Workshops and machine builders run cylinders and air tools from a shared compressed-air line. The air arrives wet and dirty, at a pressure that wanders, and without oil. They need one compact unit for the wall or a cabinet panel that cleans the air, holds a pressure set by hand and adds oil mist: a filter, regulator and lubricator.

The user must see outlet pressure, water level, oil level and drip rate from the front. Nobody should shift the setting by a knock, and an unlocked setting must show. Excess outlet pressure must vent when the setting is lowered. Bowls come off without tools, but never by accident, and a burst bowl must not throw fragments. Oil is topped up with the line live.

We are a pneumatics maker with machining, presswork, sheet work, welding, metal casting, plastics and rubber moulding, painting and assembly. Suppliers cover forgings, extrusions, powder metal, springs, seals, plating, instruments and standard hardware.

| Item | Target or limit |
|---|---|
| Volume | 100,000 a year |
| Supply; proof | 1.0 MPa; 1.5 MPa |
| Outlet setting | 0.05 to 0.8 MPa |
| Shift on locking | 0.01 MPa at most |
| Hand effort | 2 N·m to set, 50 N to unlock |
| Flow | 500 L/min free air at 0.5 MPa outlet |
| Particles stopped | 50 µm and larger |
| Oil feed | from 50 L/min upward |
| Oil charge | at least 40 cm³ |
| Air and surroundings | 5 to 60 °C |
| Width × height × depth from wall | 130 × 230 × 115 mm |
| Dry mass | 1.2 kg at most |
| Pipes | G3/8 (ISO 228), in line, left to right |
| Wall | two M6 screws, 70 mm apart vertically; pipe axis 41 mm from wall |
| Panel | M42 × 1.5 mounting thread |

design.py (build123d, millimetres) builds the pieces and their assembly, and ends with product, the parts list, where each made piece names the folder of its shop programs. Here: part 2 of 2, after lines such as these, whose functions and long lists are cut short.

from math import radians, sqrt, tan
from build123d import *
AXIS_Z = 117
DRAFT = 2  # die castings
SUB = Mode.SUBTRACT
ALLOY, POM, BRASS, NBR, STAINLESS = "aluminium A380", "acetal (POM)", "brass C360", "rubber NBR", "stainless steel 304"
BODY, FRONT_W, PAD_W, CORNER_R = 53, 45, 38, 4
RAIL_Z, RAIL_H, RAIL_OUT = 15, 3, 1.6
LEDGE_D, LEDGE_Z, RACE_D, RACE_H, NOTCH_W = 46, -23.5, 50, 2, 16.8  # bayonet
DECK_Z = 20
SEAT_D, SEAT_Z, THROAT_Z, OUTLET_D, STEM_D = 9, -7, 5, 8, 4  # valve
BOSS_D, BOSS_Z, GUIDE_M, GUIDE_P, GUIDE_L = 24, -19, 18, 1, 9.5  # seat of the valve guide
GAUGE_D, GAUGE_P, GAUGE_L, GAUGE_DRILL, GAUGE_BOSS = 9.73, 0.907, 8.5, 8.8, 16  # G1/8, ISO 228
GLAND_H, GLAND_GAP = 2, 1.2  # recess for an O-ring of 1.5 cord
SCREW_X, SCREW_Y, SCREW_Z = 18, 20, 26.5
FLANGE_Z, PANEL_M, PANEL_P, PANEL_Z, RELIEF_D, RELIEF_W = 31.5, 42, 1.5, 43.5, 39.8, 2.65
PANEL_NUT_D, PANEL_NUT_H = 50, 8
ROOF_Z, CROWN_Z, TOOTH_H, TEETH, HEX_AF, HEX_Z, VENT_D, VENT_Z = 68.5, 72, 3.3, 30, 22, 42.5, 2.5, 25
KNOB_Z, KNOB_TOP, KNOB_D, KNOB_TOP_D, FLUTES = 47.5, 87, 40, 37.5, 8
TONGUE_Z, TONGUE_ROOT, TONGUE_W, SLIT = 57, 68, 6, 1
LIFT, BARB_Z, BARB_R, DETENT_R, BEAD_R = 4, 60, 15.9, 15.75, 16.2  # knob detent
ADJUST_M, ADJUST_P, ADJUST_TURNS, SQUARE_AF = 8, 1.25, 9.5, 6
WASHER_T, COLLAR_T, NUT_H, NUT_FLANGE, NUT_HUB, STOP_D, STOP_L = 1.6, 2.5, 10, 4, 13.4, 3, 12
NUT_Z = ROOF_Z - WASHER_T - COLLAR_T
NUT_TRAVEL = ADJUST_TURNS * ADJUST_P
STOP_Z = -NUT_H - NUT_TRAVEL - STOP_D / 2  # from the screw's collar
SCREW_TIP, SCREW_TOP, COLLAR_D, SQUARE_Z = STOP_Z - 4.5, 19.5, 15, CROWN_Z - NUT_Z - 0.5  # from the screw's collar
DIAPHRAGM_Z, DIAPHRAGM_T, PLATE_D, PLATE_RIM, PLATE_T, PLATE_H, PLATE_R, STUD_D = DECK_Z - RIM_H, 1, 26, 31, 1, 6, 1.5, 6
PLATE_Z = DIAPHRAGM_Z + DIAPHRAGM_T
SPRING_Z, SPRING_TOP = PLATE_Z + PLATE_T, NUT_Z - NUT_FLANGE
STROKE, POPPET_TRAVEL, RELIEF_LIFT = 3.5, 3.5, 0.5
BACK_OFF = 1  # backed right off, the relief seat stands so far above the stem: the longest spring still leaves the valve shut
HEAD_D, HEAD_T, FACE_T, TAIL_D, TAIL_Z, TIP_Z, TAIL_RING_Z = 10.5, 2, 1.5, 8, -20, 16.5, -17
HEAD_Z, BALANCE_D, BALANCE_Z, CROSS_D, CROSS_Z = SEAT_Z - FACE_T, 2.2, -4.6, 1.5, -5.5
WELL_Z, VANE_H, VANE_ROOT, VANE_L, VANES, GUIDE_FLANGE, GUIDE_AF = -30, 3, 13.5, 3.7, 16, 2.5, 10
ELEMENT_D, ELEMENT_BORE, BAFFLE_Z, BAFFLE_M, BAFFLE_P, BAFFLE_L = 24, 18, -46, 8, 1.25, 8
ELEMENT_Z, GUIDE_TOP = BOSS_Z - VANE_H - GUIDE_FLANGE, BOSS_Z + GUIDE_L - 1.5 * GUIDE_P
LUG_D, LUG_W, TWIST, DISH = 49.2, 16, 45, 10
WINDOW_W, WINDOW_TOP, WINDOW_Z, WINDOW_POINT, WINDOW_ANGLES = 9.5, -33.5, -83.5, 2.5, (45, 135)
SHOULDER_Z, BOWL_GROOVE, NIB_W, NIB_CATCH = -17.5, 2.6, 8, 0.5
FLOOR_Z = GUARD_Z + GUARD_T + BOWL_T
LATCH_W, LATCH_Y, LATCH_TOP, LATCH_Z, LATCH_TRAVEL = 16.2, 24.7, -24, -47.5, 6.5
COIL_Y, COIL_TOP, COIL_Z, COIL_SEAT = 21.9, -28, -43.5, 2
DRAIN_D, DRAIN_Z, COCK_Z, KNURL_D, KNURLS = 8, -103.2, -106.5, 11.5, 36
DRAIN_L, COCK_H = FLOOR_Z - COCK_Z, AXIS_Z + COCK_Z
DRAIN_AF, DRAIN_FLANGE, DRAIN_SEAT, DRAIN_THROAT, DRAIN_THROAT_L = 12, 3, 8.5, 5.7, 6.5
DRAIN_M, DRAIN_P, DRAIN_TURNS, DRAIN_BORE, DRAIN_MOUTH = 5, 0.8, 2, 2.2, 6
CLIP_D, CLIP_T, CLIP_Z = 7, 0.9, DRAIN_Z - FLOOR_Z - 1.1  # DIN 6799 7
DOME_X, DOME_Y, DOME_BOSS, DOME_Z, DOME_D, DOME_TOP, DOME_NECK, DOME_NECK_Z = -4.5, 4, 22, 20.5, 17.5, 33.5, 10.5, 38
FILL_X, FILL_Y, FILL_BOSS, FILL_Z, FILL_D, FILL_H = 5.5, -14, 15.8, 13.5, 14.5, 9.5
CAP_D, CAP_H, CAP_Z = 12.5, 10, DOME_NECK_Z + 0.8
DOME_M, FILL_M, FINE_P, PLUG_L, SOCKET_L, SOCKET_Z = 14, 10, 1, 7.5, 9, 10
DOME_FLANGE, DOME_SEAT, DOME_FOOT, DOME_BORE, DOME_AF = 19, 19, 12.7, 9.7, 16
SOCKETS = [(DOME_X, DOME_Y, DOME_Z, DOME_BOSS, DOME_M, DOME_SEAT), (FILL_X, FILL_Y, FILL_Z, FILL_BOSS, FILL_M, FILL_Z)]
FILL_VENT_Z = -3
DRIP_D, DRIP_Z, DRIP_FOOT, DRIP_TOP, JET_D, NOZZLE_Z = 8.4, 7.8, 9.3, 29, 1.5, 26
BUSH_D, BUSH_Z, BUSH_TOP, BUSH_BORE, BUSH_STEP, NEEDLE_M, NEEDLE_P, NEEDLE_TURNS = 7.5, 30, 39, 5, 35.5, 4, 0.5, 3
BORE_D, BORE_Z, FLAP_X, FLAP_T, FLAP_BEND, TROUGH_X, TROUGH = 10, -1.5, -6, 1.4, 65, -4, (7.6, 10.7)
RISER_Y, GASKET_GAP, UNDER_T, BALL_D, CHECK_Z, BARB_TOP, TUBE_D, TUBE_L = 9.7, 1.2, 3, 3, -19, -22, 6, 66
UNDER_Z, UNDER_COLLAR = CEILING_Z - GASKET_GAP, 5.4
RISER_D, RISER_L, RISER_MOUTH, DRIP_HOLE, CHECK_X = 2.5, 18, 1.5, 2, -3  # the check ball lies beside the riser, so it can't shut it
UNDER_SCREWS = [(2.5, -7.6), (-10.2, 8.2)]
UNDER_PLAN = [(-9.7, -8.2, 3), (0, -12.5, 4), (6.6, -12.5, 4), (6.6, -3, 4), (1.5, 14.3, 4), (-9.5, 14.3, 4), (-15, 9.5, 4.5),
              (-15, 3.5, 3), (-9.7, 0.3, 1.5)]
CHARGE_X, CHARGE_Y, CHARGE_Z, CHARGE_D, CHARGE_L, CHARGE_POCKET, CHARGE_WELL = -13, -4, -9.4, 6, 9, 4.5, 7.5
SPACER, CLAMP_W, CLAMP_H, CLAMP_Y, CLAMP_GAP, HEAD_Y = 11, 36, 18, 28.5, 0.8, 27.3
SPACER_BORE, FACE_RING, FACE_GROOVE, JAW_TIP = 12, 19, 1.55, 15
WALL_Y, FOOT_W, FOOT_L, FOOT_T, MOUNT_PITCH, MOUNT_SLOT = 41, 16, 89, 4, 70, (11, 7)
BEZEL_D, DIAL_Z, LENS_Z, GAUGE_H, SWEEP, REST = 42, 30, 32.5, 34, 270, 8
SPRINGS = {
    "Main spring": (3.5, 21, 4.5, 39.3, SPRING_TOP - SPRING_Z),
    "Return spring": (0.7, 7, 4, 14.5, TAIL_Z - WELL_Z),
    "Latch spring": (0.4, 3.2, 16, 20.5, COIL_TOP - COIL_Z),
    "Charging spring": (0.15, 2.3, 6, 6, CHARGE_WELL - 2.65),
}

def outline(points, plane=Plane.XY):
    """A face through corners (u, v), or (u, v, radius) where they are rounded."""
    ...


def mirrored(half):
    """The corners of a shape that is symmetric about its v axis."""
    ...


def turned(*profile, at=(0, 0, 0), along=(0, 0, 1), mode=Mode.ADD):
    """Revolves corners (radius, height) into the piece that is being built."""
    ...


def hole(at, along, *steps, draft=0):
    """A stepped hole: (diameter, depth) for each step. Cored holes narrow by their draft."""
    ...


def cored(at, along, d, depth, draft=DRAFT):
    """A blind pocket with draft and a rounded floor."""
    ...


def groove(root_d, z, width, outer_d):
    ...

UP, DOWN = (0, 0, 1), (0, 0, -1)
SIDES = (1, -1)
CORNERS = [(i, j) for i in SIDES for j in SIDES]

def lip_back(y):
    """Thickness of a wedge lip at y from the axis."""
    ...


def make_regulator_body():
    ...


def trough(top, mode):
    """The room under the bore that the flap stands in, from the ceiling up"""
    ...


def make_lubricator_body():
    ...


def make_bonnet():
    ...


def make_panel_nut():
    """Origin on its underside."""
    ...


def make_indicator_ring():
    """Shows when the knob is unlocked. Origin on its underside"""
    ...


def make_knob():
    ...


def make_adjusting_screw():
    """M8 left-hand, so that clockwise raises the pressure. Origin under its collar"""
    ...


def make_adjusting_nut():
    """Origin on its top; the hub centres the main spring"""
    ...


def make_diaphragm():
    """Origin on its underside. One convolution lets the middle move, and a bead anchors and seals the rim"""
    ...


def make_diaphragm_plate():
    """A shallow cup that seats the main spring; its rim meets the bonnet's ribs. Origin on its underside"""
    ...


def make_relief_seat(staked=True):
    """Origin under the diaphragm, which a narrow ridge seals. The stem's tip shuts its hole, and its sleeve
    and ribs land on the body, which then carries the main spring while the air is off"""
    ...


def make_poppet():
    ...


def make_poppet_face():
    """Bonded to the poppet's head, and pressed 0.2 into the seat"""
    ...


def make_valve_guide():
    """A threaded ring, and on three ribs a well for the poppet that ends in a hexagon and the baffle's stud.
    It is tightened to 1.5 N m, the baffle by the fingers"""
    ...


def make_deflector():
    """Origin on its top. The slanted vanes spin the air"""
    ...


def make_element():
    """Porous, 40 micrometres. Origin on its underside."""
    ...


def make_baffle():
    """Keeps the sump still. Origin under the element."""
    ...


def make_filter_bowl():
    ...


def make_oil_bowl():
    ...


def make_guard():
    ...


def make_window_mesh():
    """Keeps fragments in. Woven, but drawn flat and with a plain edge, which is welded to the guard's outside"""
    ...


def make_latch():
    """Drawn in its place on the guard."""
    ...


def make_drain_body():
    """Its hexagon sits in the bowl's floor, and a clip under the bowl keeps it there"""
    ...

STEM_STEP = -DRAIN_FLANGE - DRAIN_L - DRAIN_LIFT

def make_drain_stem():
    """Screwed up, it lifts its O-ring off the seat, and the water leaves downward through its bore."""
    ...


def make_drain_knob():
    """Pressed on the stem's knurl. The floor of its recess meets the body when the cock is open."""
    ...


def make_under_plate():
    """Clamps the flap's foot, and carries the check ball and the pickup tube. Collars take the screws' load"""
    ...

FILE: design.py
def make_flap():
    """Shuts the bore until the flow bends it over. Its foot fills the trough and spreads into the under-plate's gasket,
    of which only two narrow beads are squeezed"""
    r, floor, oil_way = BORE_D / 2 - 0.1, BORE_Z - BORE_D / 2, ((DOME_X + CHECK_X) / 2, RISER_Y)
    with BuildPart() as part:
        with BuildSketch(Plane((FLAP_X, 0, BORE_Z), (0, 1, 0), (1, 0, 0))):
            Circle(r)
            Rectangle(2 * r, BORE_D / 2, align=(Align.CENTER, Align.MAX))
        extrude(amount=FLAP_T, both=True)
        side = [(FLAP_X + x, z) for x, z in mirrored([(FLAP_T / 2, floor), (FLAP_T / 2 - 0.2, floor + BORE_D)])]
        extrude(outline(side, Plane.XZ), BORE_D, both=True, mode=Mode.INTERSECT)
        trough(floor, Mode.ADD)
        with BuildSketch(Plane.XY.offset(UNDER_Z)):  # beads
            with Locations((TROUGH_X, 0)):
                RectangleRounded(TROUGH[0] + 1.8, TROUGH[1] + 1.8, 1.9)
            with Locations(oil_way):
                Circle(3.65)
        extrude(amount=GASKET_GAP + 0.35)
        extrude(outline(UNDER_PLAN, Plane.XY.offset(UNDER_Z)), GASKET_GAP - 0.1)
        for d, at in [(5.6, oil_way), *[(UNDER_COLLAR + 0.2, at) for at in UNDER_SCREWS]]:
            hole((*at, UNDER_Z), UP, (d, 2 * GASKET_GAP))
    return part.part


def make_pickup_tube():
    """Origin at its foot"""
    with BuildPart() as part:
        turned((TUBE_D / 2 - 1, 0), (TUBE_D / 2, 0), (TUBE_D / 2, TUBE_L), (TUBE_D / 2 - 1, TUBE_L))
    return part.part


STRAINER_D, STRAINER_Z, STRAINER_TOP = 9, -3.5, 4.5
STRAINER_BORE = [(2.9, STRAINER_TOP), (2.9, 0), (2.5, -2), (0, -2)]


def make_strainer():
    """A porous cup on the tube. Origin at the tube's end"""
    with BuildPart() as part:
        turned((0, STRAINER_Z), (STRAINER_D / 2, STRAINER_Z), (STRAINER_D / 2, STRAINER_TOP), *STRAINER_BORE)
    return part.part


# Origin on its top
CHARGE_PROFILE = [(CHARGE_D / 2 - 0.5, 0), (CHARGE_D / 2 + 0.02, -0.7), (CHARGE_D / 2 + 0.02, -CHARGE_L)]
CHARGE_BORES, BLEED_D, BLEED_Z = [(3.3, CHARGE_POCKET), (2.5, CHARGE_WELL), (1.5, CHARGE_L)], 0.5, 0.5 - CHARGE_POCKET


def make_charging_seat():
    """The bleed hole refills the bowl once the ball has seated"""
    with BuildPart() as part:
        turned((0, 0), *CHARGE_PROFILE, (0, -CHARGE_L))
        hole((0, 0, 0), DOWN, *CHARGE_BORES)
        hole((0, 0, BLEED_Z), (-1, 0, 0), (BLEED_D, CHARGE_D))
    return part.part


FIN_Z = SOCKET_Z + 0.3


def make_drip_tube():
    """The needle's seat, with the nozzle under it. Three fins centre it in the dome, whose bush presses it
    onto the O-ring that keeps oil from passing the needle by"""
    r, fin, roof = DRIP_D / 2 - 0.1, DOME_BORE / 2 - 0.1, DRIP_TOP - 1.5
    with BuildPart() as part:
        turned((r, DRIP_FOOT), (r, FIN_Z), (r - 0.3, DRIP_TOP), (JET_D / 2, DRIP_TOP), (JET_D / 2 - 0.1, NOZZLE_Z),
               (1.15, NOZZLE_Z), (1.7, roof), (2.75, roof), (2.95, DRIP_FOOT))
        for angle in (0, 120, 240):
            extrude(outline([(3.2, FIN_Z), (fin, FIN_Z), (fin - 0.2, BUSH_Z), (3, BUSH_Z)], Plane.XZ.rotated((0, 0, angle))), 0.6, both=True)
    return part.part


BUSH_GROOVE = (BUSH_D / 2 - 0.4, 32, 33.1)  # keys the bush in the dome
BUSH_INSIDE = [(BUSH_BORE / 2 + 0.3, BUSH_Z), (BUSH_BORE / 2, BUSH_Z + 0.6), (BUSH_BORE / 2, BUSH_STEP)]


def make_sight_dome():
    """Moulded over the needle's bush. Its flange, sunk in the boss, is tightened to 0.8 N m"""
    r, flange, bore, (key, low, high) = DOME_M / 2, DOME_FLANGE / 2, DOME_BORE / 2, BUSH_GROOVE
    with BuildPart() as part:
        turned((bore, DOME_FOOT), (r - 0.5, DOME_FOOT), (r, DOME_FOOT + 0.5), (r, DOME_SEAT, 0.4), (flange, DOME_SEAT), (flange, DOME_Z), (DOME_D / 2, DOME_Z),
               (DOME_D / 2 - 0.2, DOME_TOP, 2.5), (DOME_NECK / 2 + 0.1, DOME_TOP), (DOME_NECK / 2, DOME_NECK_Z), (BUSH_D / 2, DOME_NECK_Z),
               (BUSH_D / 2, high), (key, high), (key, low), (BUSH_D / 2, low), (BUSH_D / 2, BUSH_Z + 0.5), (bore - 0.17, BUSH_Z + 0.5))
        split(bisect_by=Plane.YZ.offset(flange - 0.5), keep=Keep.BOTTOM)  # flat for the gate's scar
        for j in SIDES:  # spanner flats
            flat = [(DOME_AF / 2, DOME_Z), (DOME_AF / 2 - 0.15, DOME_TOP), (flange, DOME_TOP), (flange, DOME_Z)]
            extrude(outline([(j * y, z) for y, z in flat], Plane.YZ), flange, both=True, mode=SUB)
    return part.part


def make_needle_bush():
    """Its knurl, which keeps it from turning in the dome, is drawn smooth"""
    r, (key, low, high) = BUSH_D / 2, BUSH_GROOVE
    with BuildPart() as part:
        turned(*BUSH_INSIDE[::-1], (r, BUSH_Z), (r, low), (key, low), (key, high), (r, high), (r, BUSH_TOP), (NEEDLE_M / 2, BUSH_TOP), (NEEDLE_M / 2, BUSH_STEP))
    return part.part


# The needle as it stands when shut: the taper meters, the flat shoulder seats, and the collar keeps it from being screwed out
COLLAR_Z, SHANK_D, SHANK_Z, SHANK_TOP, NEEDLE_RING_Z, NEEDLE_RELIEF = BUSH_STEP - NEEDLE_TURNS * NEEDLE_P, 3.2, 41, 47, 32.3, 1.1
NEEDLE_ROOT, NEEDLE_GROOVE, METER_TIP, METER_L, METER_PLAY = 3.35, 1.3, 1.3, 2, 0.02
NEEDLE_PROFILE = [(METER_TIP / 2 - 0.2, DRIP_TOP - METER_L - 0.3), (METER_TIP / 2, DRIP_TOP - METER_L), ((JET_D - METER_PLAY) / 2, DRIP_TOP),
                  (2, DRIP_TOP), (BUSH_BORE / 2 - 0.05, BUSH_Z + 0.6), (BUSH_BORE / 2 - 0.05, COLLAR_Z),
                  (NEEDLE_M / 2, COLLAR_Z), (NEEDLE_M / 2, SHANK_Z - 0.4), (SHANK_D / 2, SHANK_Z), (SHANK_D / 2, SHANK_TOP - 0.3), (SHANK_D / 2 - 0.3, SHANK_TOP)]


def make_needle():
    with BuildPart() as part:
        turned((0, NEEDLE_PROFILE[0][1]), *NEEDLE_PROFILE, (0, SHANK_TOP))
        groove(NEEDLE_ROOT, NEEDLE_RING_Z - NEEDLE_GROOVE / 2, NEEDLE_GROOVE, BUSH_D)
        groove(NEEDLE_ROOT, COLLAR_Z, NEEDLE_RELIEF, BUSH_D)
    return part.part


def make_needle_cap():
    r, foot, bore = CAP_D / 2, CAP_Z, SHANK_D / 2 - 0.04
    top = foot + CAP_H
    with BuildPart() as part:
        turned((0, top), (r - 0.1, top, 1), (r, foot, 0.6), (r - 1.5, foot), (r - 1.7, SHANK_TOP + 0.3), (3.1, SHANK_TOP + 0.3), (2.95, SHANK_Z + 0.3),
               (bore + 0.3, SHANK_Z + 0.3), (bore, SHANK_Z + 0.6), (bore, SHANK_TOP), (0, SHANK_TOP))
    return part.part


def make_fill_plug(vented=True):
    """Origin under its head."""
    r = FILL_M / 2
    with BuildPart() as part:
        turned((0, FILL_H), (FILL_D / 2 - 0.15, FILL_H, 1), (FILL_D / 2, 0), (r, 0), (r, 0.5 - PLUG_L), (r - 0.5, -PLUG_L), (3.1, -PLUG_L), (2.95, 0.8), (0, 0.8))
        for angle in range(30, 360, 60):
            turned((0, 3), (5.9, 3), (6.05, FILL_H), (0, FILL_H), at=Vector(FILL_D / 2 + 4.8, 0).rotate(Axis.Z, angle), mode=SUB)
        with BuildSketch(Plane.XY.offset(FILL_H)):  # key socket
            RegularPolygon(3.15, 6, major_radius=False)
        extrude(amount=-6.7, taper=1, mode=SUB)
        if vented:  # once the O-ring is out of its bore, this hole lets the bowl down while three turns still hold
            hole((-FILL_M, 0, FILL_VENT_Z), (1, 0, 0), (CROSS_D, 2 * FILL_M))
    return part.part


def make_spacer():
    x, r = SPACER / 2, FACE_RING / 2
    with BuildPart() as part:
        for i in SIDES:
            with BuildSketch(Plane((0, 0, 0), (0, 1, 0), (i, 0, 0))):
                RectangleRounded(PAD_W, 2 * RAIL_Z + RAIL_H + 0.3, 1)
            extrude(amount=x, taper=1.5)
        for i, j in CORNERS:
            rail = [(x, RAIL_Z - RAIL_H / 2), (x + RAIL_OUT, RAIL_Z - RAIL_H / 2 + 0.1, 0.8), (x + RAIL_OUT, RAIL_Z + RAIL_H / 2 - 0.1, 1.2), (x, RAIL_Z + RAIL_H / 2)]
            extrude(outline([(i * u, j * v, *r) for u, v, *r in rail], Plane.XZ), PAD_W / 2 - 1.2, both=True)
        for i in SIDES:  # passage, O-ring grooves and pockets
            face, inward = (i * x, 0, 0), (-i, 0, 0)
            hole(face, inward, (SPACER_BORE + 0.4, x), draft=DRAFT)
            turned((r - 0.7, 0), (r + 2.1, 0), (r + 2, FACE_GROOVE), (r - 0.6, FACE_GROOVE), at=face, along=inward, mode=SUB)
            for j, k in CORNERS:
                cored((i * x, j * 13.5, k * 9.3), inward, 6, 4, 3)
        for j in SIDES:
            hole((0, j * PAD_W / 2, 0), (0, -j, 0), (5, 9), (4.2, 10.5))
    return part.part


def add_jaw():
    """The clamp that hooks over two wedge lips, lying on the +y side. Its screw is drawn to 1.5 N m."""
    inner, tip = PAD_W / 2 + CLAMP_GAP, JAW_TIP
    with BuildSketch(Plane.XZ.offset(-CLAMP_Y)) as face:
        RectangleRounded(CLAMP_W, CLAMP_H, 1)
    extrude(face.sketch, CLAMP_Y - tip, taper=1.5)
    extrude(outline(mirrored([(SPACER / 2 + lip_back(tip), tip), (SPACER / 2 + lip_back(inner), inner)])), CLAMP_H, both=True, mode=SUB)
    for i in SIDES:  # pockets in the hooks
        with BuildSketch(Plane((i * 13.9, tip, 0), (1, 0, 0), (0, 1, 0))) as pocket:
            RectangleRounded(3.4, CLAMP_H - 6, 1.2)
        extrude(pocket.sketch, 10, taper=3, mode=SUB)


def screw_seat():
    hole((0, CLAMP_Y, 0), (0, -1, 0), (10.3, CLAMP_Y - HEAD_Y), draft=DRAFT)
    hole((0, HEAD_Y, 0), (0, -1, 0), (6, HEAD_Y - PAD_W / 2), draft=DRAFT)


def make_clamp():
    with BuildPart() as part:
        add_jaw()
        screw_seat()
    return part.part


# The back of the bracket: two feet on the wall, and arms that lean forward to the jaw
BRACKET_BACK = [(WALL_Y, FOOT_L / 2), (WALL_Y, 24), (CLAMP_Y, 6.5)]


def make_bracket():
    side = [*BRACKET_BACK[::-1], (WALL_Y - FOOT_T, FOOT_L / 2), (WALL_Y - FOOT_T, 27), (CLAMP_Y - FOOT_T, CLAMP_H / 2 - 0.5)]
    with BuildPart() as part:
        extrude(outline(side + [(y, -z) for y, z in reversed(side)], Plane.YZ), FOOT_W, both=True)
        with BuildSketch(Plane.XZ.offset(-WALL_Y)):
            RectangleRounded(FOOT_W, FOOT_L, 1.5)
        extrude(amount=WALL_Y - PAD_W / 2, taper=1.5, mode=Mode.INTERSECT)
        add_jaw()
        screw_seat()
        for k in SIDES:  # for M6 wall screws
            with BuildSketch(Plane((0, WALL_Y, k * MOUNT_PITCH / 2), (0, 0, 1), (0, -1, 0))):
                SlotOverall(MOUNT_SLOT[0] + 0.3, MOUNT_SLOT[1] + 0.3)
            extrude(amount=FOOT_T, taper=DRAFT, mode=SUB)
    return part.part


def make_spring(name):
    wire, outer, _, _, length = SPRINGS[name]
    with BuildPart() as part:
        turned((outer / 2 - wire, 0), (outer / 2, 0), (outer / 2, length), (outer / 2 - wire, length))
    return part.part


# Bought parts

def make_gauge_case():
    """With its R1/8 socket. All parts of the gauge but the dial screws have their origin on the body's face."""
    with BuildPart() as part:
        turned((0, -7.5), (GAUGE_D / 2, -7.5), (GAUGE_D / 2, 1), (0, 1))
        with Locations((0, 0, 5)):
            Box(11, 11, 8)
        turned((0, 9), (20.5, 9, 2), (20.5, LENS_Z), (19.5, LENS_Z), (19.5, DIAL_Z - 0.6), (0, DIAL_Z - 0.6))
        hole((0, 0, DIAL_Z), DOWN, (1.1, 6))
    return part.part


def make_gauge_dial():
    with BuildPart() as part:
        turned((0.55, DIAL_Z - 0.6), (19.5, DIAL_Z - 0.6), (19.5, DIAL_Z), (0.55, DIAL_Z))
        with BuildSketch(Plane.XY.offset(DIAL_Z)):  # MPa outside, kgf/cm2 inside
            for root, way, sweep in ((13.3, 1, SWEEP), (12.7, -1, 0.98 * SWEEP)):
                for count, length, width in ((50, 1, 0.25), (10, 1.5, 0.25), (5, 2, 0.45)):
                    with PolarLocations(root + way * length / 2, count, 225 - sweep / count, -sweep):
                        Rectangle(length, width)
        extrude(amount=-0.3, mode=SUB)
        with PolarLocations(11, 1, 225 - REST + 5):  # the pointer's rest pin
            with Locations((0, 0, DIAL_Z + 0.8)):
                Cylinder(0.5, 1.6)
    return part.part


def make_gauge_screw():
    with BuildPart() as part:
        turned((0, 0), (1.75, 0), (1.75, 0.9, 0.6), (0, 0.9))
        with PolarLocations(0, 2, 0, 180):
            with Locations((0, 0, 0.9)):
                Box(2, 0.45, 1, mode=SUB)
    return part.part


def make_gauge_pointer():
    with BuildPart() as part:
        with BuildSketch(Plane.XY.offset(DIAL_Z + 1.1)):
            Circle(2.3)
            add(outline([(-7.5, -1.1), (0, -0.9), (14.8, -0.3), (14.8, 0.3), (0, 0.9), (-7.5, 1.1)]), rotation=225 - REST)
        extrude(amount=0.4)
        turned((0, DIAL_Z - 5), (0.5, DIAL_Z - 5), (0.5, DIAL_Z + 1.8), (0, DIAL_Z + 1.8))
    return part.part


def make_gauge_lens():
    with BuildPart() as part:
        turned((0, LENS_Z), (18.5, LENS_Z), (18.5, LENS_Z + 1), (0, LENS_Z + 1))
    return part.part


def make_gauge_bezel():
    r = BEZEL_D / 2
    with BuildPart() as part:
        turned((20.5, 24), (r, 24), (r, LENS_Z + 0.2, 1), (17.3, GAUGE_H + 0.3), (17.3, LENS_Z + 1), (18.5, LENS_Z + 1), (18.5, LENS_Z), (20.5, LENS_Z))
    return part.part


def make_port_plug():
    """DIN 906 R1/8"""
    with BuildPart() as part:
        turned((0, -7.5), (GAUGE_D / 2, -7.5), (GAUGE_D / 2, 0.5), (0, 0.5))
        with BuildSketch(Plane.XY.offset(0.5)):
            RegularPolygon(2.5, 6, major_radius=False)
        extrude(amount=-4, mode=SUB)
    return part.part


def make_screw(d, length, head_d, head_h, key, button=False):
    """With a hexagon socket for that key."""
    with BuildPart() as part:
        crown = [(head_d / 2, 0.4), (head_d * 0.4, head_h * 0.65, 2), (head_d / 4, head_h)] if button else [(head_d / 2, head_h, d / 10)]
        turned((0, -length), (d / 2, -length), (d / 2, 0), (head_d / 2, 0), *crown, (0, head_h))
        with BuildSketch(Plane.XY.offset(head_h)):
            RegularPolygon(key / 2, 6, major_radius=False)
        extrude(amount=-0.55 * head_h, mode=SUB)
    return part.part


def make_washer(bore, outer, t):
    with BuildPart() as part:
        turned((bore / 2, 0), (outer / 2, 0), (outer / 2, t), (bore / 2, t))
    return part.part


def make_dowel(d, length):
    with BuildPart() as part:
        turned((0, 0), (d / 2, 0), (d / 2, length), (0, length))
    return part.part


def make_clip(bore, outer, t):
    with BuildPart() as part:
        add(make_washer(bore, outer, t))
        Box(outer, 0.8 * bore, 2 * t, align=(Align.MIN, Align.CENTER, Align.CENTER), mode=SUB)
    return part.part


def make_o_ring(bore, cord):
    with BuildPart() as part:
        Torus((bore + cord) / 2, cord / 2)
    return part.part


def make_ball():
    with BuildPart() as part:
        Sphere(BALL_D / 2)
    return part.part


def thread(male, d, pitch, start, end, x=0, y=0):
    return {"male": male, "d": d, "pitch": pitch, "from": [x, y, start], "to": [x, y, end]}


THREADS = {
    "regulator_body": [thread(False, GUIDE_M, GUIDE_P, BOSS_Z + GLAND_H, BOSS_Z + GUIDE_L)],
    "lubricator_body": [thread(False, m, FINE_P, seat - GLAND_H, z - SOCKET_L, x, y) for x, y, z, _, m, seat in SOCKETS],
    "bonnet": [thread(True, PANEL_M, PANEL_P, PANEL_Z, FLANGE_Z + RELIEF_W)],
    "panel_nut": [thread(False, PANEL_M, PANEL_P, 0, PANEL_NUT_H)],
    "adjusting_screw": [thread(True, ADJUST_M, ADJUST_P, SCREW_TIP, -ADJUST_P)],
    "adjusting_nut": [thread(False, ADJUST_M, ADJUST_P, -2, -NUT_H)],
    "valve_guide": [thread(True, GUIDE_M, GUIDE_P, GUIDE_TOP, BOSS_Z + GLAND_H),
                    thread(True, BAFFLE_M, BAFFLE_P, BAFFLE_Z - BAFFLE_L + 1, BAFFLE_Z + 1)],
    "baffle": [thread(False, BAFFLE_M, BAFFLE_P, 0, -BAFFLE_L)],
    "drain_body": [thread(False, DRAIN_M, DRAIN_P, -DRAIN_L, DRAIN_FLANGE - DRAIN_THROAT_L)],
    "drain_stem": [thread(True, DRAIN_M, DRAIN_P, STEM_STEP, 1.5 * DRAIN_P - DRAIN_THROAT_L)],
    "sight_dome": [thread(True, DOME_M, FINE_P, DOME_FOOT, DOME_SEAT - GLAND_H)],
    "needle_bush": [thread(False, NEEDLE_M, NEEDLE_P, BUSH_STEP, BUSH_TOP)],
    "needle": [thread(True, NEEDLE_M, NEEDLE_P, SHANK_Z, COLLAR_Z + NEEDLE_RELIEF)],
    "fill_plug": [thread(True, FILL_M, FINE_P, -PLUG_L, -GLAND_H)],
}

if __name__ == "__main__":
    X = (BODY + SPACER) / 2
    MID, REG, LUB = Pos(0, 0, AXIS_Z), Pos(-X, 0, AXIS_Z), Pos(X, 0, AXIS_Z)
    DOME, RISER = LUB * Pos(DOME_X, DOME_Y), LUB * Pos(CHECK_X, RISER_Y)
    NEEDLE = DOME * Pos(Z=NEEDLE_P)  # one turn open
    GAUGE = REG * Pos(Y=-BODY / 2) * Rot(X=90)
    NIBS = Rot(Z=WINDOW_ANGLES[0])
    DRAIN, STEM = REG * NIBS * Pos(Z=FLOOR_Z), REG * Pos(Z=FLOOR_Z + DRAIN_FLANGE)
    CHARGE, FILL = LUB * Pos(CHARGE_X, CHARGE_Y, CHARGE_Z), LUB * Pos(FILL_X, FILL_Y, FILL_Z)
    CHECK_BALL_Z = CHECK_Z - 1 + BALL_D / sqrt(2)
    bonnet_screws = [REG * Pos(i * SCREW_X, j * SCREW_Y, SCREW_Z) for i, j in CORNERS]
    guard, latch, latch_spring, ball = make_guard(), make_latch(), make_spring("Latch spring"), make_ball()
    mesh = make_window_mesh()

    assembly = Compound(children=[
        REG * make_regulator_body(),  # Regulator body-1
        REG * make_bonnet(),  # Bonnet-1
        *[at * make_washer(4.3, 8, 0.5) for at in bonnet_screws],  # Spring washer
        *[at * Pos(Z=0.5) * make_screw(4, 16, 7, 4, 3) for at in bonnet_screws],  # Bonnet screw
        REG * Pos(Z=FLANGE_Z) * make_panel_nut(),  # Panel nut-1
        REG * Pos(Z=KNOB_Z) * make_indicator_ring(),  # Indicator ring-1
        REG * make_knob(),  # Knob-1
        REG * Pos(Z=NUT_Z) * make_adjusting_screw(),  # Adjusting screw-1
        REG * Pos(Z=ROOF_Z - WASHER_T) * make_washer(8.4, 16, WASHER_T),  # Thrust washer-1
        REG * Pos(Z=NUT_Z) * make_adjusting_nut(),  # Adjusting nut-1
        REG * Pos(0, STOP_L / 2, NUT_Z + STOP_Z) * Rot(X=90) * make_dowel(STOP_D, STOP_L),  # Stop pin-1
        REG * Pos(Z=SPRING_Z) * make_spring("Main spring"),  # Main spring-1
        REG * Pos(Z=PLATE_Z) * make_diaphragm_plate(),  # Diaphragm plate-1
        REG * Pos(Z=DIAPHRAGM_Z) * make_diaphragm(),  # Diaphragm-1
        REG * Pos(Z=DIAPHRAGM_Z) * make_relief_seat(),  # Relief seat-1
        REG * make_poppet(),  # Poppet-1
        REG * make_poppet_face(),  # Poppet face-1
        REG * Pos(Z=TAIL_RING_Z) * make_o_ring(5.3, 1.5),  # Poppet O-ring-1
        REG * Pos(Z=WELL_Z) * make_spring("Return spring"),  # Return spring-1
        REG * make_valve_guide(),  # Valve guide-1
        REG * Pos(Z=BOSS_Z + GLAND_H / 2) * make_o_ring(17.5, 1.5),  # Guide O-ring-1
        REG * Pos(Z=BOSS_Z) * make_deflector(),  # Deflector-1
        REG * Pos(Z=BAFFLE_Z) * make_element(),  # Filter element-1
        REG * Pos(Z=BAFFLE_Z) * make_baffle(),  # Baffle-1
        REG * NIBS * make_filter_bowl(),  # Filter bowl-1
        LUB * NIBS * make_oil_bowl(),  # Oil bowl-1
        *[at * Pos(Z=SHOULDER_Z + 1) * make_o_ring(39.5, 2) for at in (REG, LUB)],  # Bowl O-ring
        *[at * guard for at in (REG, LUB)],  # Guard
        *[at * Rot(Z=angle + half) * mesh for at in (REG, LUB) for angle in WINDOW_ANGLES for half in (0, 180)],  # Window mesh
        *[at * latch for at in (REG, LUB)],  # Latch
        *[at * Pos(0, -COIL_Y, COIL_Z) * latch_spring for at in (REG, LUB)],  # Latch spring
        DRAIN * make_drain_body(),  # Drain body-1
        DRAIN * Pos(Z=-GLAND_H / 2) * make_o_ring(7.5, 1.5),  # Drain O-ring-1
        DRAIN * Pos(Z=CLIP_Z) * make_clip(CLIP_D, 14, CLIP_T),  # Drain clip-1
        STEM * make_drain_stem(),  # Drain stem-1
        STEM * Pos(Z=-0.7) * make_o_ring(4, 1.5),  # Stem O-ring-1
        REG * Pos(Z=COCK_Z) * make_drain_knob(),  # Drain knob-1
        GAUGE * make_gauge_case(),  # Gauge case-1
        GAUGE * make_gauge_dial(),  # Gauge dial-1
        *[GAUGE * Pos(i * 3.6, -12, DIAL_Z) * make_gauge_screw() for i in SIDES],  # Gauge dial screw
        GAUGE * make_gauge_pointer(),  # Gauge pointer-1
        GAUGE * make_gauge_lens(),  # Gauge lens-1
        GAUGE * make_gauge_bezel(),  # Gauge bezel-1
        REG * Pos(Y=BODY / 2) * Rot(X=-90) * make_port_plug(),  # Port plug-1
        LUB * make_lubricator_body(),  # Lubricator body-1
        LUB * make_under_plate(),  # Under-plate-1
        *[LUB * Pos(x, y, UNDER_Z - UNDER_T) * Rot(X=180) * make_screw(3, 10, 5.5, 3, 2.5) for x, y in UNDER_SCREWS],  # Plate screw
        LUB * make_flap(),  # Flap-1
        RISER * Pos(Z=CHECK_BALL_Z) * ball,  # Check ball-1
        RISER * Pos(Z=BARB_TOP - TUBE_L) * make_pickup_tube(),  # Pickup tube-1
        RISER * Pos(Z=BARB_TOP - TUBE_L) * make_strainer(),  # Strainer-1
        CHARGE * make_charging_seat(),  # Charging seat-1
        CHARGE * Pos(Z=-BALL_D / 2) * ball,  # Charging ball-1
        CHARGE * Pos(Z=-CHARGE_WELL) * make_spring("Charging spring"),  # Charging spring-1
        DOME * make_drip_tube(),  # Drip tube-1
        DOME * Pos(Z=(DRIP_Z + DRIP_FOOT) / 2) * make_o_ring(4.8, 1.9),  # Drip O-ring-1
        DOME * make_sight_dome(),  # Sight dome-1
        DOME * Pos(Z=DOME_SEAT - GLAND_H / 2) * make_o_ring(13.5, 1.5),  # Dome O-ring-1
        DOME * make_needle_bush(),  # Needle bush-1
        NEEDLE * make_needle(),  # Needle-1
        NEEDLE * Pos(Z=NEEDLE_RING_Z) * make_o_ring(3.2, 1),  # Needle O-ring-1
        NEEDLE * make_needle_cap(),  # Needle cap-1
        FILL * make_fill_plug(),  # Fill plug-1
        FILL * Pos(Z=-GLAND_H / 2) * make_o_ring(9.5, 1.5),  # Fill O-ring-1
        MID * make_spacer(),  # Spacer-1
        *[MID * Pos(X=i * (SPACER - FACE_GROOVE) / 2) * Rot(Y=90) * make_o_ring(FACE_RING, 2) for i in SIDES],  # Spacer O-ring
        MID * Rot(Z=180) * make_clamp(),  # Clamp-1
        MID * make_bracket(),  # Wall bracket-1
        *[MID * Pos(Y=j * HEAD_Y) * Rot(X=-j * 90) * make_screw(5, 16, 9.5, 2.75, 3, button=True) for j in SIDES],  # Clamp screw
    ])

    def made(folder, material, finish, **more):
        return {"folder": folder, "material": material, "finish": finish, **({"threads": THREADS[folder]} if folder in THREADS else {}), **more}

    def at(place, x=0, y=0, z=0):
        return list((place * Pos(x, y, z)).position)

    def slide(name, on, moves, place, travel, **more):
        return {"name": name, "type": "slide", "on": on, "moves": moves, "at": place, "axis": UP, "range": travel, **more}

    def put(*copies, way=UP, travel=100, **more):
        return {"put": list(copies), "from": way, "travel": travel, **more}

    CREAM, GREY, WHITE = "#e9dfcd paint", "#a5a09d plastic", "#ece5d6 plastic"
    GAUGE_UNIT = "pressure gauge 40 mm, 0 to 1 MPa, R1/8 rear entry"
    FRONT, BACK, LEFT, RIGHT = (0, -1, 0), (0, 1, 0), (-1, 0, 0), (1, 0, 0)
    BALL_DROP = CHARGE_POCKET - BALL_D / 2 - sqrt(BALL_D ** 2 - 2.5 ** 2) / 2
    FLAP_ROOT, SETTING = BORE_Z - BORE_D / 2 + 1, 5 * 360

    product = {
        "name": "Filter-regulator and lubricator for compressed air, size 30, G3/8",
        "yearly": 100000,
        "pieces": {
            "Regulator body": made("regulator_body", ALLOY, CREAM),
            "Lubricator body": made("lubricator_body", ALLOY, CREAM),
            "Bonnet": made("bonnet", ALLOY, CREAM),
            "Spacer": made("spacer", ALLOY, CREAM),
            "Clamp": made("clamp", ALLOY, CREAM),
            "Wall bracket": made("wall_bracket", ALLOY, CREAM),
            "Panel nut": made("panel_nut", POM, "#e9dfcd plastic"),
            "Indicator ring": made("indicator_ring", POM, "#e8742a plastic"),
            "Knob": made("knob", POM, GREY),
            "Adjusting screw": made("adjusting_screw", "cold-heading steel C10C", "zinc steel"),
            "Adjusting nut": made("adjusting_nut", "cold-heading steel C10C", "zinc steel"),
            "Main spring": made("main_spring", "spring steel", "blackened steel"),
            "Diaphragm plate": made("diaphragm_plate", "steel DC01", "zinc steel"),
            "Diaphragm": made("diaphragm", NBR, "black rubber"),
            "Relief seat": made("relief_seat", POM, WHITE, set=True),
            "Poppet": made("poppet", BRASS, "brass"),
            "Poppet face": made("poppet_face", NBR, "black rubber"),
            "Return spring": made("return_spring", STAINLESS, "stainless steel"),
            "Valve guide": made("valve_guide", POM, WHITE),
            "Deflector": made("deflector", POM, "black plastic"),
            "Filter element": made("filter_element", "sintered bronze", "bronze"),
            "Baffle": made("baffle", POM, "black plastic"),
            "Filter bowl": made("filter_bowl", "PC", "clear"),
            "Oil bowl": made("oil_bowl", "PC", "clear"),
            "Guard": made("guard", "steel DC01", CREAM),
            "Window mesh": made("window_mesh", STAINLESS, CREAM),
            "Latch": made("latch", POM, GREY),
            "Latch spring": made("latch_spring", STAINLESS, "stainless steel"),
            "Drain body": made("drain_body", BRASS, "brass"),
            "Drain stem": made("drain_stem", BRASS, "brass"),
            "Drain knob": made("drain_knob", BRASS, "brass"),
            "Under-plate": made("under_plate", POM, WHITE),
            "Flap": made("flap", NBR, "black rubber"),
            "Pickup tube": made("pickup_tube", "TPU", WHITE),
            "Strainer": made("strainer", "sintered bronze", "bronze"),
            "Charging seat": made("charging_seat", BRASS, "brass"),
            "Charging spring": made("charging_spring", STAINLESS, "stainless steel"),
            "Drip tube": made("drip_tube", "PC", "clear"),
            "Sight dome": made("sight_dome", "PC", "clear"),
            "Needle bush": made("needle_bush", BRASS, "brass"),
            "Needle": made("needle", BRASS, "brass"),
            "Needle cap": made("needle_cap", POM, GREY),
            "Fill plug": made("fill_plug", POM, GREY),
            "Bonnet screw": {"bought": "ISO4762 M4x16", "finish": "stainless steel"},
            "Spring washer": {"bought": "DIN137 M4", "finish": "stainless steel"},
            "Plate screw": {"bought": "ISO4762 M3x10", "finish": "stainless steel"},
            "Clamp screw": {"bought": "ISO7380 M5x16", "finish": "stainless steel"},
            "Thrust washer": {"bought": "ISO7089 M8"},
            "Stop pin": {"bought": "ISO2338 3x12"},
            "Drain clip": {"bought": "DIN6799 7", "finish": "stainless steel"},
            "Check ball": {"bought": "BALL 3", "finish": "stainless steel"},
            "Charging ball": {"bought": "BALL 3", "finish": "stainless steel"},
            **{f"{name} O-ring": {"bought": f"ORING {size}", "material": NBR} for name, size in (
                ("Poppet", "5.3x1.5"), ("Guide", "17.5x1.5"), ("Bowl", "39.5x2"), ("Drain", "7.5x1.5"), ("Stem", "4x1.5"),
                ("Drip", "4.8x1.9"), ("Dome", "13.5x1.5"), ("Needle", "3.2x1"), ("Fill", "9.5x1.5"), ("Spacer", "19x2"))},
            "Port plug": {"bought": "pipe plug DIN 906 R1/8", "finish": "zinc steel", "material": "steel", "grams": 3, "threads": [thread(True, GAUGE_D, GAUGE_P, 0.5, -7.5)]},
            # one unit, whose tube and movement are not drawn; its taper thread and the plug's take sealant
            "Gauge case": {"bought": GAUGE_UNIT, "finish": "black paint", "material": "steel", "grams": 48, "threads": [thread(True, GAUGE_D, GAUGE_P, 1, -7.5)]},
            "Gauge dial": {"bought": GAUGE_UNIT, "finish": "white paint", "material": "aluminium", "grams": 2},
            "Gauge dial screw": {"bought": GAUGE_UNIT, "finish": "chrome", "material": "steel", "grams": 0.05},
            "Gauge pointer": {"bought": GAUGE_UNIT, "finish": "black paint", "material": "aluminium", "grams": 0.1},
            "Gauge lens": {"bought": GAUGE_UNIT, "finish": "clear", "material": "glass", "grams": 3},
            "Gauge bezel": {"bought": GAUGE_UNIT, "finish": "chrome", "material": "steel", "grams": 6},
        },
        "bodies": {
            "frame": ["Regulator body-1"],
            "screw": ["Adjusting screw-1", "Stop pin-1"],
            "knob": ["Knob-1"],
            "nut": ["Adjusting nut-1"],
            "diaphragm": ["Relief seat-1", "Diaphragm plate-1"],
            "poppet": ["Poppet-1", "Poppet face-1", "Poppet O-ring-1"],
            "pointer": ["Gauge pointer-1"],
            "filter bowl": ["Guard-1", "Filter bowl-1", "Bowl O-ring-1", "Drain body-1", "Drain O-ring-1", "Drain clip-1", "Latch spring-1",
                            *[f"Window mesh-{k}" for k in range(1, 5)]],
            "oil bowl": ["Guard-2", "Oil bowl-1", "Bowl O-ring-2", "Latch spring-2", *[f"Window mesh-{k}" for k in range(5, 9)]],
            "filter latch": ["Latch-1"],
            "oil latch": ["Latch-2"],
            "drain stem": ["Drain stem-1", "Stem O-ring-1", "Drain knob-1"],
            "needle": ["Needle-1", "Needle O-ring-1", "Needle cap-1"],
            "fill plug": ["Fill plug-1", "Fill O-ring-1"],
            "check ball": ["Check ball-1"],
            "charging ball": ["Charging ball-1"],
        },
        "joins": [
            ["Indicator ring-1", "Bonnet-1", "snap"],
            ["Stop pin-1", "Adjusting screw-1", "press"],
            ["Relief seat-1", "Diaphragm plate-1", "stake"],
            ["Latch-1", "Guard-1", "snap"],
            ["Latch-2", "Guard-2", "snap"],
            ["Poppet face-1", "Poppet-1", "overmould"],
            ["Filter bowl-1", "Guard-1", "snap"],
            ["Oil bowl-1", "Guard-2", "snap"],
            *[[f"Window mesh-{k}", "Guard-1" if k < 5 else "Guard-2", "weld"] for k in range(1, 9)],
            ["Drain knob-1", "Drain stem-1", "press"],  # on a knurl that is drawn smooth
            ["Pickup tube-1", "Under-plate-1", "press"],
            ["Strainer-1", "Pickup tube-1", "press"],
            ["Charging seat-1", "Lubricator body-1", "press"],
            ["Sight dome-1", "Needle bush-1", "overmould"],
            ["Needle cap-1", "Needle-1", "press"],  # on a knurl that is drawn smooth
        ],
        "joints": [
            {"name": "adjust", "type": "hinge", "on": "frame", "moves": "screw", "at": at(REG, z=CROWN_Z), "axis": DOWN,
             "range": [0, 360 * ADJUST_TURNS], "after": {"unlock": LIFT}, "holds_by": ["Knob-1", "Bonnet-1"]},
            # at full lift the barbs of the knob's tongues meet the bonnet's square shoulder, which is not listed as a stop
            slide("unlock", "screw", "knob", at(REG, z=CROWN_Z), [0, LIFT], holds_by=["Knob-1", "Bonnet-1"]),
            slide("nut", "frame", "nut", at(REG, z=NUT_Z), [-NUT_TRAVEL, 0]),
            # it floats between the main spring and the outlet air at any setting above zero
            slide("diaphragm", "frame", "diaphragm", at(REG, z=DECK_Z), [-STROKE, RELIEF_LIFT], holds_by="load", after={"adjust": SETTING}),
            slide("poppet", "frame", "poppet", at(REG, z=SEAT_Z), [-POPPET_TRAVEL, 0]),
            # outlet pressure turns it through the gauge's own movement
            {"name": "pointer", "type": "hinge", "on": "frame", "moves": "pointer", "at": at(GAUGE, z=DIAL_Z), "axis": BACK,
             "range": [0, SWEEP - REST], "holds_by": "load"},
            # nothing stops a bowl at either end of its twist: there its lugs meet the notches and it is drawn off downward
            *[{"name": f"{name} bowl", "type": "hinge", "on": "frame", "moves": f"{name} bowl", "at": at(unit, z=LEDGE_Z), "axis": UP,
               "range": [-TWIST, TWIST], "after": {f"{name} latch": -LATCH_TRAVEL}} for name, unit in (("filter", REG), ("oil", LUB))],
            *[slide(f"{name} latch", f"{name} bowl", f"{name} latch", at(unit, 0, -COIL_Y, COIL_TOP), [-LATCH_TRAVEL, 0]) for name, unit in (("filter", REG), ("oil", LUB))],
            {"name": "drain", "type": "screw", "on": "filter bowl", "moves": "drain stem", "at": at(STEM), "axis": UP, "pitch": DRAIN_P,
             "range": [0, 360 * DRAIN_TURNS]},
            {"name": "needle", "type": "screw", "on": "frame", "moves": "needle", "at": at(DOME, z=DOME_NECK_Z), "axis": UP, "pitch": NEEDLE_P,
             "range": [-360, 360 * (NEEDLE_TURNS - 1)], "holds_by": ["Needle O-ring-1", "Needle bush-1"]},
            {"name": "fill plug", "type": "screw", "on": "frame", "moves": "fill plug", "at": at(FILL), "axis": UP, "pitch": FINE_P,
             "range": [0, 360 * PLUG_L / FINE_P], "comes_out": True},
            slide("check ball", "frame", "check ball", at(RISER, z=CHECK_BALL_Z), [0, 3], holds_by="load"),
            slide("charging ball", "frame", "charging ball", at(CHARGE), [-BALL_DROP, 0], holds_by="load"),
        ],
        "couples": [{"follows": "nut", "drive": "adjust", "ratio": -ADJUST_P / 360, "between": ["Adjusting nut-1", "Adjusting screw-1"], "left": True}],
        "followers": [{"joint": "poppet", "between": ["Poppet-1", "Relief seat-1"], "toward": 1},
                      *[{"joint": name, "between": [name, "Bonnet-1"], "toward": -1} for name in ("front tongue", "rear tongue")]],
        # the diaphragm's rim is clamped under the bonnet, and its middle is staked between seat and plate and moves with them
        "bends": [["Diaphragm-1", "Relief seat-1"], ["Diaphragm-1", "Diaphragm plate-1"]],
        "limbs": [
            *[{"name": name, "of": "Knob-1", "box": [[-TONGUE_W / 2 - 0.3, min(j * 15, j * 21), TONGUE_Z + 0.5], [TONGUE_W / 2 + 0.3, max(j * 15, j * 21), TONGUE_ROOT]],
               "at": at(REG, 0, j * 17.8, TONGUE_ROOT), "axis": [j, 0, 0], "range": [0, 4]} for name, j in (("front tongue", -1), ("rear tongue", 1))],
            # the flap curls along its length as the flow rises
            {"name": "flap", "of": "Flap-1", "box": [[FLAP_X - 1, -BORE_D / 2, FLAP_ROOT], [FLAP_X + 1, BORE_D / 2, BORE_D / 2]],
             "at": at(LUB, FLAP_X, 0, FLAP_ROOT), "axis": BACK, "range": [0, FLAP_BEND]},
        ],

        "stops": [
            {"joint": "unlock", "at": 0, "between": ["Knob-1", "Bonnet-1"]},
            {"joint": "nut", "at": 0, "between": ["Adjusting nut-1", "Adjusting screw-1"]},
            {"joint": "nut", "at": -NUT_TRAVEL, "between": ["Adjusting nut-1", "Stop pin-1"]},
            {"joint": "poppet", "at": 0, "between": ["Poppet face-1", "Regulator body-1"]},
            {"joint": "poppet", "at": -POPPET_TRAVEL, "between": ["Poppet-1", "Valve guide-1"]},
            {"joint": "diaphragm", "at": -STROKE, "between": ["Relief seat-1", "Regulator body-1"]},
            {"joint": "diaphragm", "at": RELIEF_LIFT, "between": ["Diaphragm plate-1", "Bonnet-1"]},
            *[{"joint": f"{name} latch", "at": end, "between": [f"Latch-{k}", f"Guard-{k}"]} for k, name in ((1, "filter"), (2, "oil")) for end in (0, -LATCH_TRAVEL)],
            {"joint": "drain", "at": 0, "between": ["Drain stem-1", "Drain body-1"]},
            {"joint": "drain", "at": 360 * DRAIN_TURNS, "between": ["Drain knob-1", "Drain body-1"]},
            {"joint": "needle", "at": -360, "between": ["Needle-1", "Drip tube-1"]},
            {"joint": "needle", "at": 360 * (NEEDLE_TURNS - 1), "between": ["Needle-1", "Needle bush-1"]},
        ],
        "springs": [
            {"copy": "Main spring-1", "from": ["diaphragm", at(REG, z=SPRING_Z)], "to": ["nut", at(REG, z=SPRING_TOP)]},
            {"copy": "Return spring-1", "from": ["frame", at(REG, z=WELL_Z)], "to": ["poppet", at(REG, z=TAIL_Z)]},
            {"copy": "Charging spring-1", "from": ["frame", at(CHARGE, z=-CHARGE_WELL)], "to": ["charging ball", at(CHARGE, z=SPRINGS["Charging spring"][4] - CHARGE_WELL)]},
            *[{"copy": f"Latch spring-{k}", "from": [f"{name} bowl", at(unit, 0, -COIL_Y, COIL_Z)], "to": [f"{name} latch", at(unit, 0, -COIL_Y, COIL_TOP)]}
              for k, name, unit in ((1, "filter", REG), (2, "oil", LUB))],
        ],
        "order": [
            {"group": "poppet", "steps": [put("Poppet-1"), put("Poppet face-1"), put("Poppet O-ring-1", way=DOWN)]},
            {"group": "valve", "steps": [put("Valve guide-1"), put("Deflector-1"), put("Guide O-ring-1"), put("Return spring-1"), put("@poppet")]},
            {"group": "diaphragm", "steps": [put("Relief seat-1"), put("Diaphragm-1"), put("Diaphragm plate-1")]},
            {"group": "screw", "steps": [put("Adjusting screw-1"), put("Thrust washer-1"), put("Adjusting nut-1", way=DOWN), put("Stop pin-1", way=FRONT)]},
            {"group": "bonnet", "steps": [put("Bonnet-1"), put("@screw", way=DOWN)]},
            {"group": "drain", "steps": [put("Drain stem-1"), put("Stem O-ring-1", way=DOWN), put("Drain body-1", way=DOWN), put("Drain O-ring-1", way=DOWN)]},
            *[{"group": f"latch {k}", "steps": [put(f"Latch-{k}"), put(f"Latch spring-{k}", way=DOWN)]} for k in (1, 2)],
            *[{"group": f"{name} bowl", "steps": [put(f"Guard-{k}"), put(*[f"Window mesh-{n}" for n in range(4 * k - 3, 4 * k + 1)], way=DOWN), put(bowl), put(f"Bowl O-ring-{k}"), *more]}
              for k, name, bowl, more in ((1, "filter", "Filter bowl-1", [put("@drain"), put("Drain clip-1", way=(-1, -1, 0)), put("Drain knob-1", way=DOWN)]),
                                          (2, "oil", "Oil bowl-1", []))],
            {"group": "under-plate", "steps": [put("Under-plate-1"), put("Check ball-1"), put("Flap-1"),
                                               put("Pickup tube-1", way=DOWN), put("Strainer-1", way=DOWN)]},
            {"group": "charging valve", "steps": [put("Charging seat-1"), put("Charging spring-1"), put("Charging ball-1")]},
            {"group": "needle", "steps": [put("Needle-1"), put("Needle O-ring-1", way=DOWN)]},
            {"group": "dome", "steps": [put("Needle bush-1"), put("Sight dome-1", way=DOWN), put("@needle", way=DOWN), put("Needle cap-1"), put("Dome O-ring-1", way=DOWN)]},
            {"group": "drip tube", "steps": [put("Drip tube-1"), put("Drip O-ring-1", way=DOWN)]},
            {"group": "fill plug", "steps": [put("Fill plug-1"), put("Fill O-ring-1", way=DOWN)]},
            {"group": "lubricator", "steps": [put("Lubricator body-1"), put("@charging valve", way=DOWN), put("@under-plate", way=DOWN),
                                              put("Plate screw-1", "Plate screw-2", way=DOWN), put("@drip tube"), put("@dome"), put("@fill plug"),
                                              put("@oil bowl", way=DOWN, turn={"at": at(LUB), "axis": UP, "angle": TWIST})]},
            {"group": "spacer", "steps": [put("Spacer-1"), put("Spacer O-ring-1", way=RIGHT), put("Spacer O-ring-2", way=LEFT)]},
            put("Regulator body-1"), put("@valve", way=DOWN), put("Filter element-1", way=DOWN), put("Baffle-1", way=DOWN),
            put("@diaphragm"), put("Main spring-1"), put("@bonnet"),
            put(*[f"Spring washer-{k}" for k in range(1, 5)]), put(*[f"Bonnet screw-{k}" for k in range(1, 5)]),
            put("Panel nut-1"), put("Indicator ring-1"), put("Knob-1"),
            put("@filter bowl", way=DOWN, turn={"at": at(REG), "axis": UP, "angle": TWIST}),
            put("@spacer", way=RIGHT), put("@lubricator", way=RIGHT),
            *[{"put": [f"@latch {k}"], "path": [[0, -0.2, -3.2], [0, -30, 0]]} for k in (1, 2)],
            put("Wall bracket-1", way=BACK), put("Clamp screw-1", way=BACK), put("Clamp-1", way=FRONT), put("Clamp screw-2", way=FRONT),
            put("Port plug-1", way=BACK),
            put(*[f"Gauge {name}-1" for name in ("case", "dial", "dial screw", "pointer", "lens", "bezel")], "Gauge dial screw-2", way=FRONT),
        ],
        "show": [
            {"move": {"unlock": LIFT}, "seconds": 0.6},
            {"move": {"adjust": SETTING, "pointer": 0.4 * SWEEP - REST, "diaphragm": -BACK_OFF - 1}, "seconds": 2.4},
            {"move": {"unlock": 0, "flap": 35}, "seconds": 0.6},
            {"move": {"needle": 540}, "seconds": 1},
            {"move": {"drain": 360 * DRAIN_TURNS}, "seconds": 0.5},
            {"move": {"drain": 0}, "seconds": 0.5},
        ],
        "fills": [{"in": "Oil bowl-1", "of": "mineral oil", "litres": 0.05}],
        "spec": {
            "size": [2 * BODY + SPACER, None, AXIS_Z + KNOB_TOP],
            "grams": 1000,
            "celsius": [5, 60],
            "mates": [["Regulator body-1", "G3/8 port", at(REG, -BODY / 2), LEFT], ["Lubricator body-1", "G3/8 port", at(LUB, BODY / 2), RIGHT],
                      *[["Regulator body-1", "G1/8 port", at(REG, 0, j * BODY / 2), (0, j, 0)] for j in SIDES]],
            "work": [{"drive": "adjust", "by": "hand", "out": "nut", "travel": NUT_TRAVEL, "newtons": 700}],
            "loads": [{"in": copy, "bar": 10} for copy in ("Regulator body-1", "Lubricator body-1", "Filter bowl-1", "Oil bowl-1", "Sight dome-1")],
            "flows": [  # the first two are one stream, which passes through the element's pores
                {"of": "air", "bar": 10, "in": at(REG, 2 - BODY / 2), "out": at(REG, ELEMENT_D / 2 + 2, 0, BAFFLE_Z + 10), "bore": 7},
                {"of": "air", "bar": 10, "in": at(REG, ELEMENT_BORE / 2 - 2, 0, BAFFLE_Z + 10), "out": at(LUB, BODY / 2 - 2), "bore": 7,
                 "open": {"adjust": SETTING, "diaphragm": -STROKE, "poppet": BACK_OFF - STROKE, "flap": FLAP_BEND}, "shut": {"poppet": 0}},
                {"of": "water", "bar": 10, "in": at(DRAIN, 10, 0, 5), "out": at(REG, z=1 - AXIS_Z), "bore": 1.5,
                 "open": {"drain": 360 * DRAIN_TURNS}, "shut": {"drain": 0}}],
        },
        "stands": False,
        "mounted": ["Wall bracket-1"],
    }
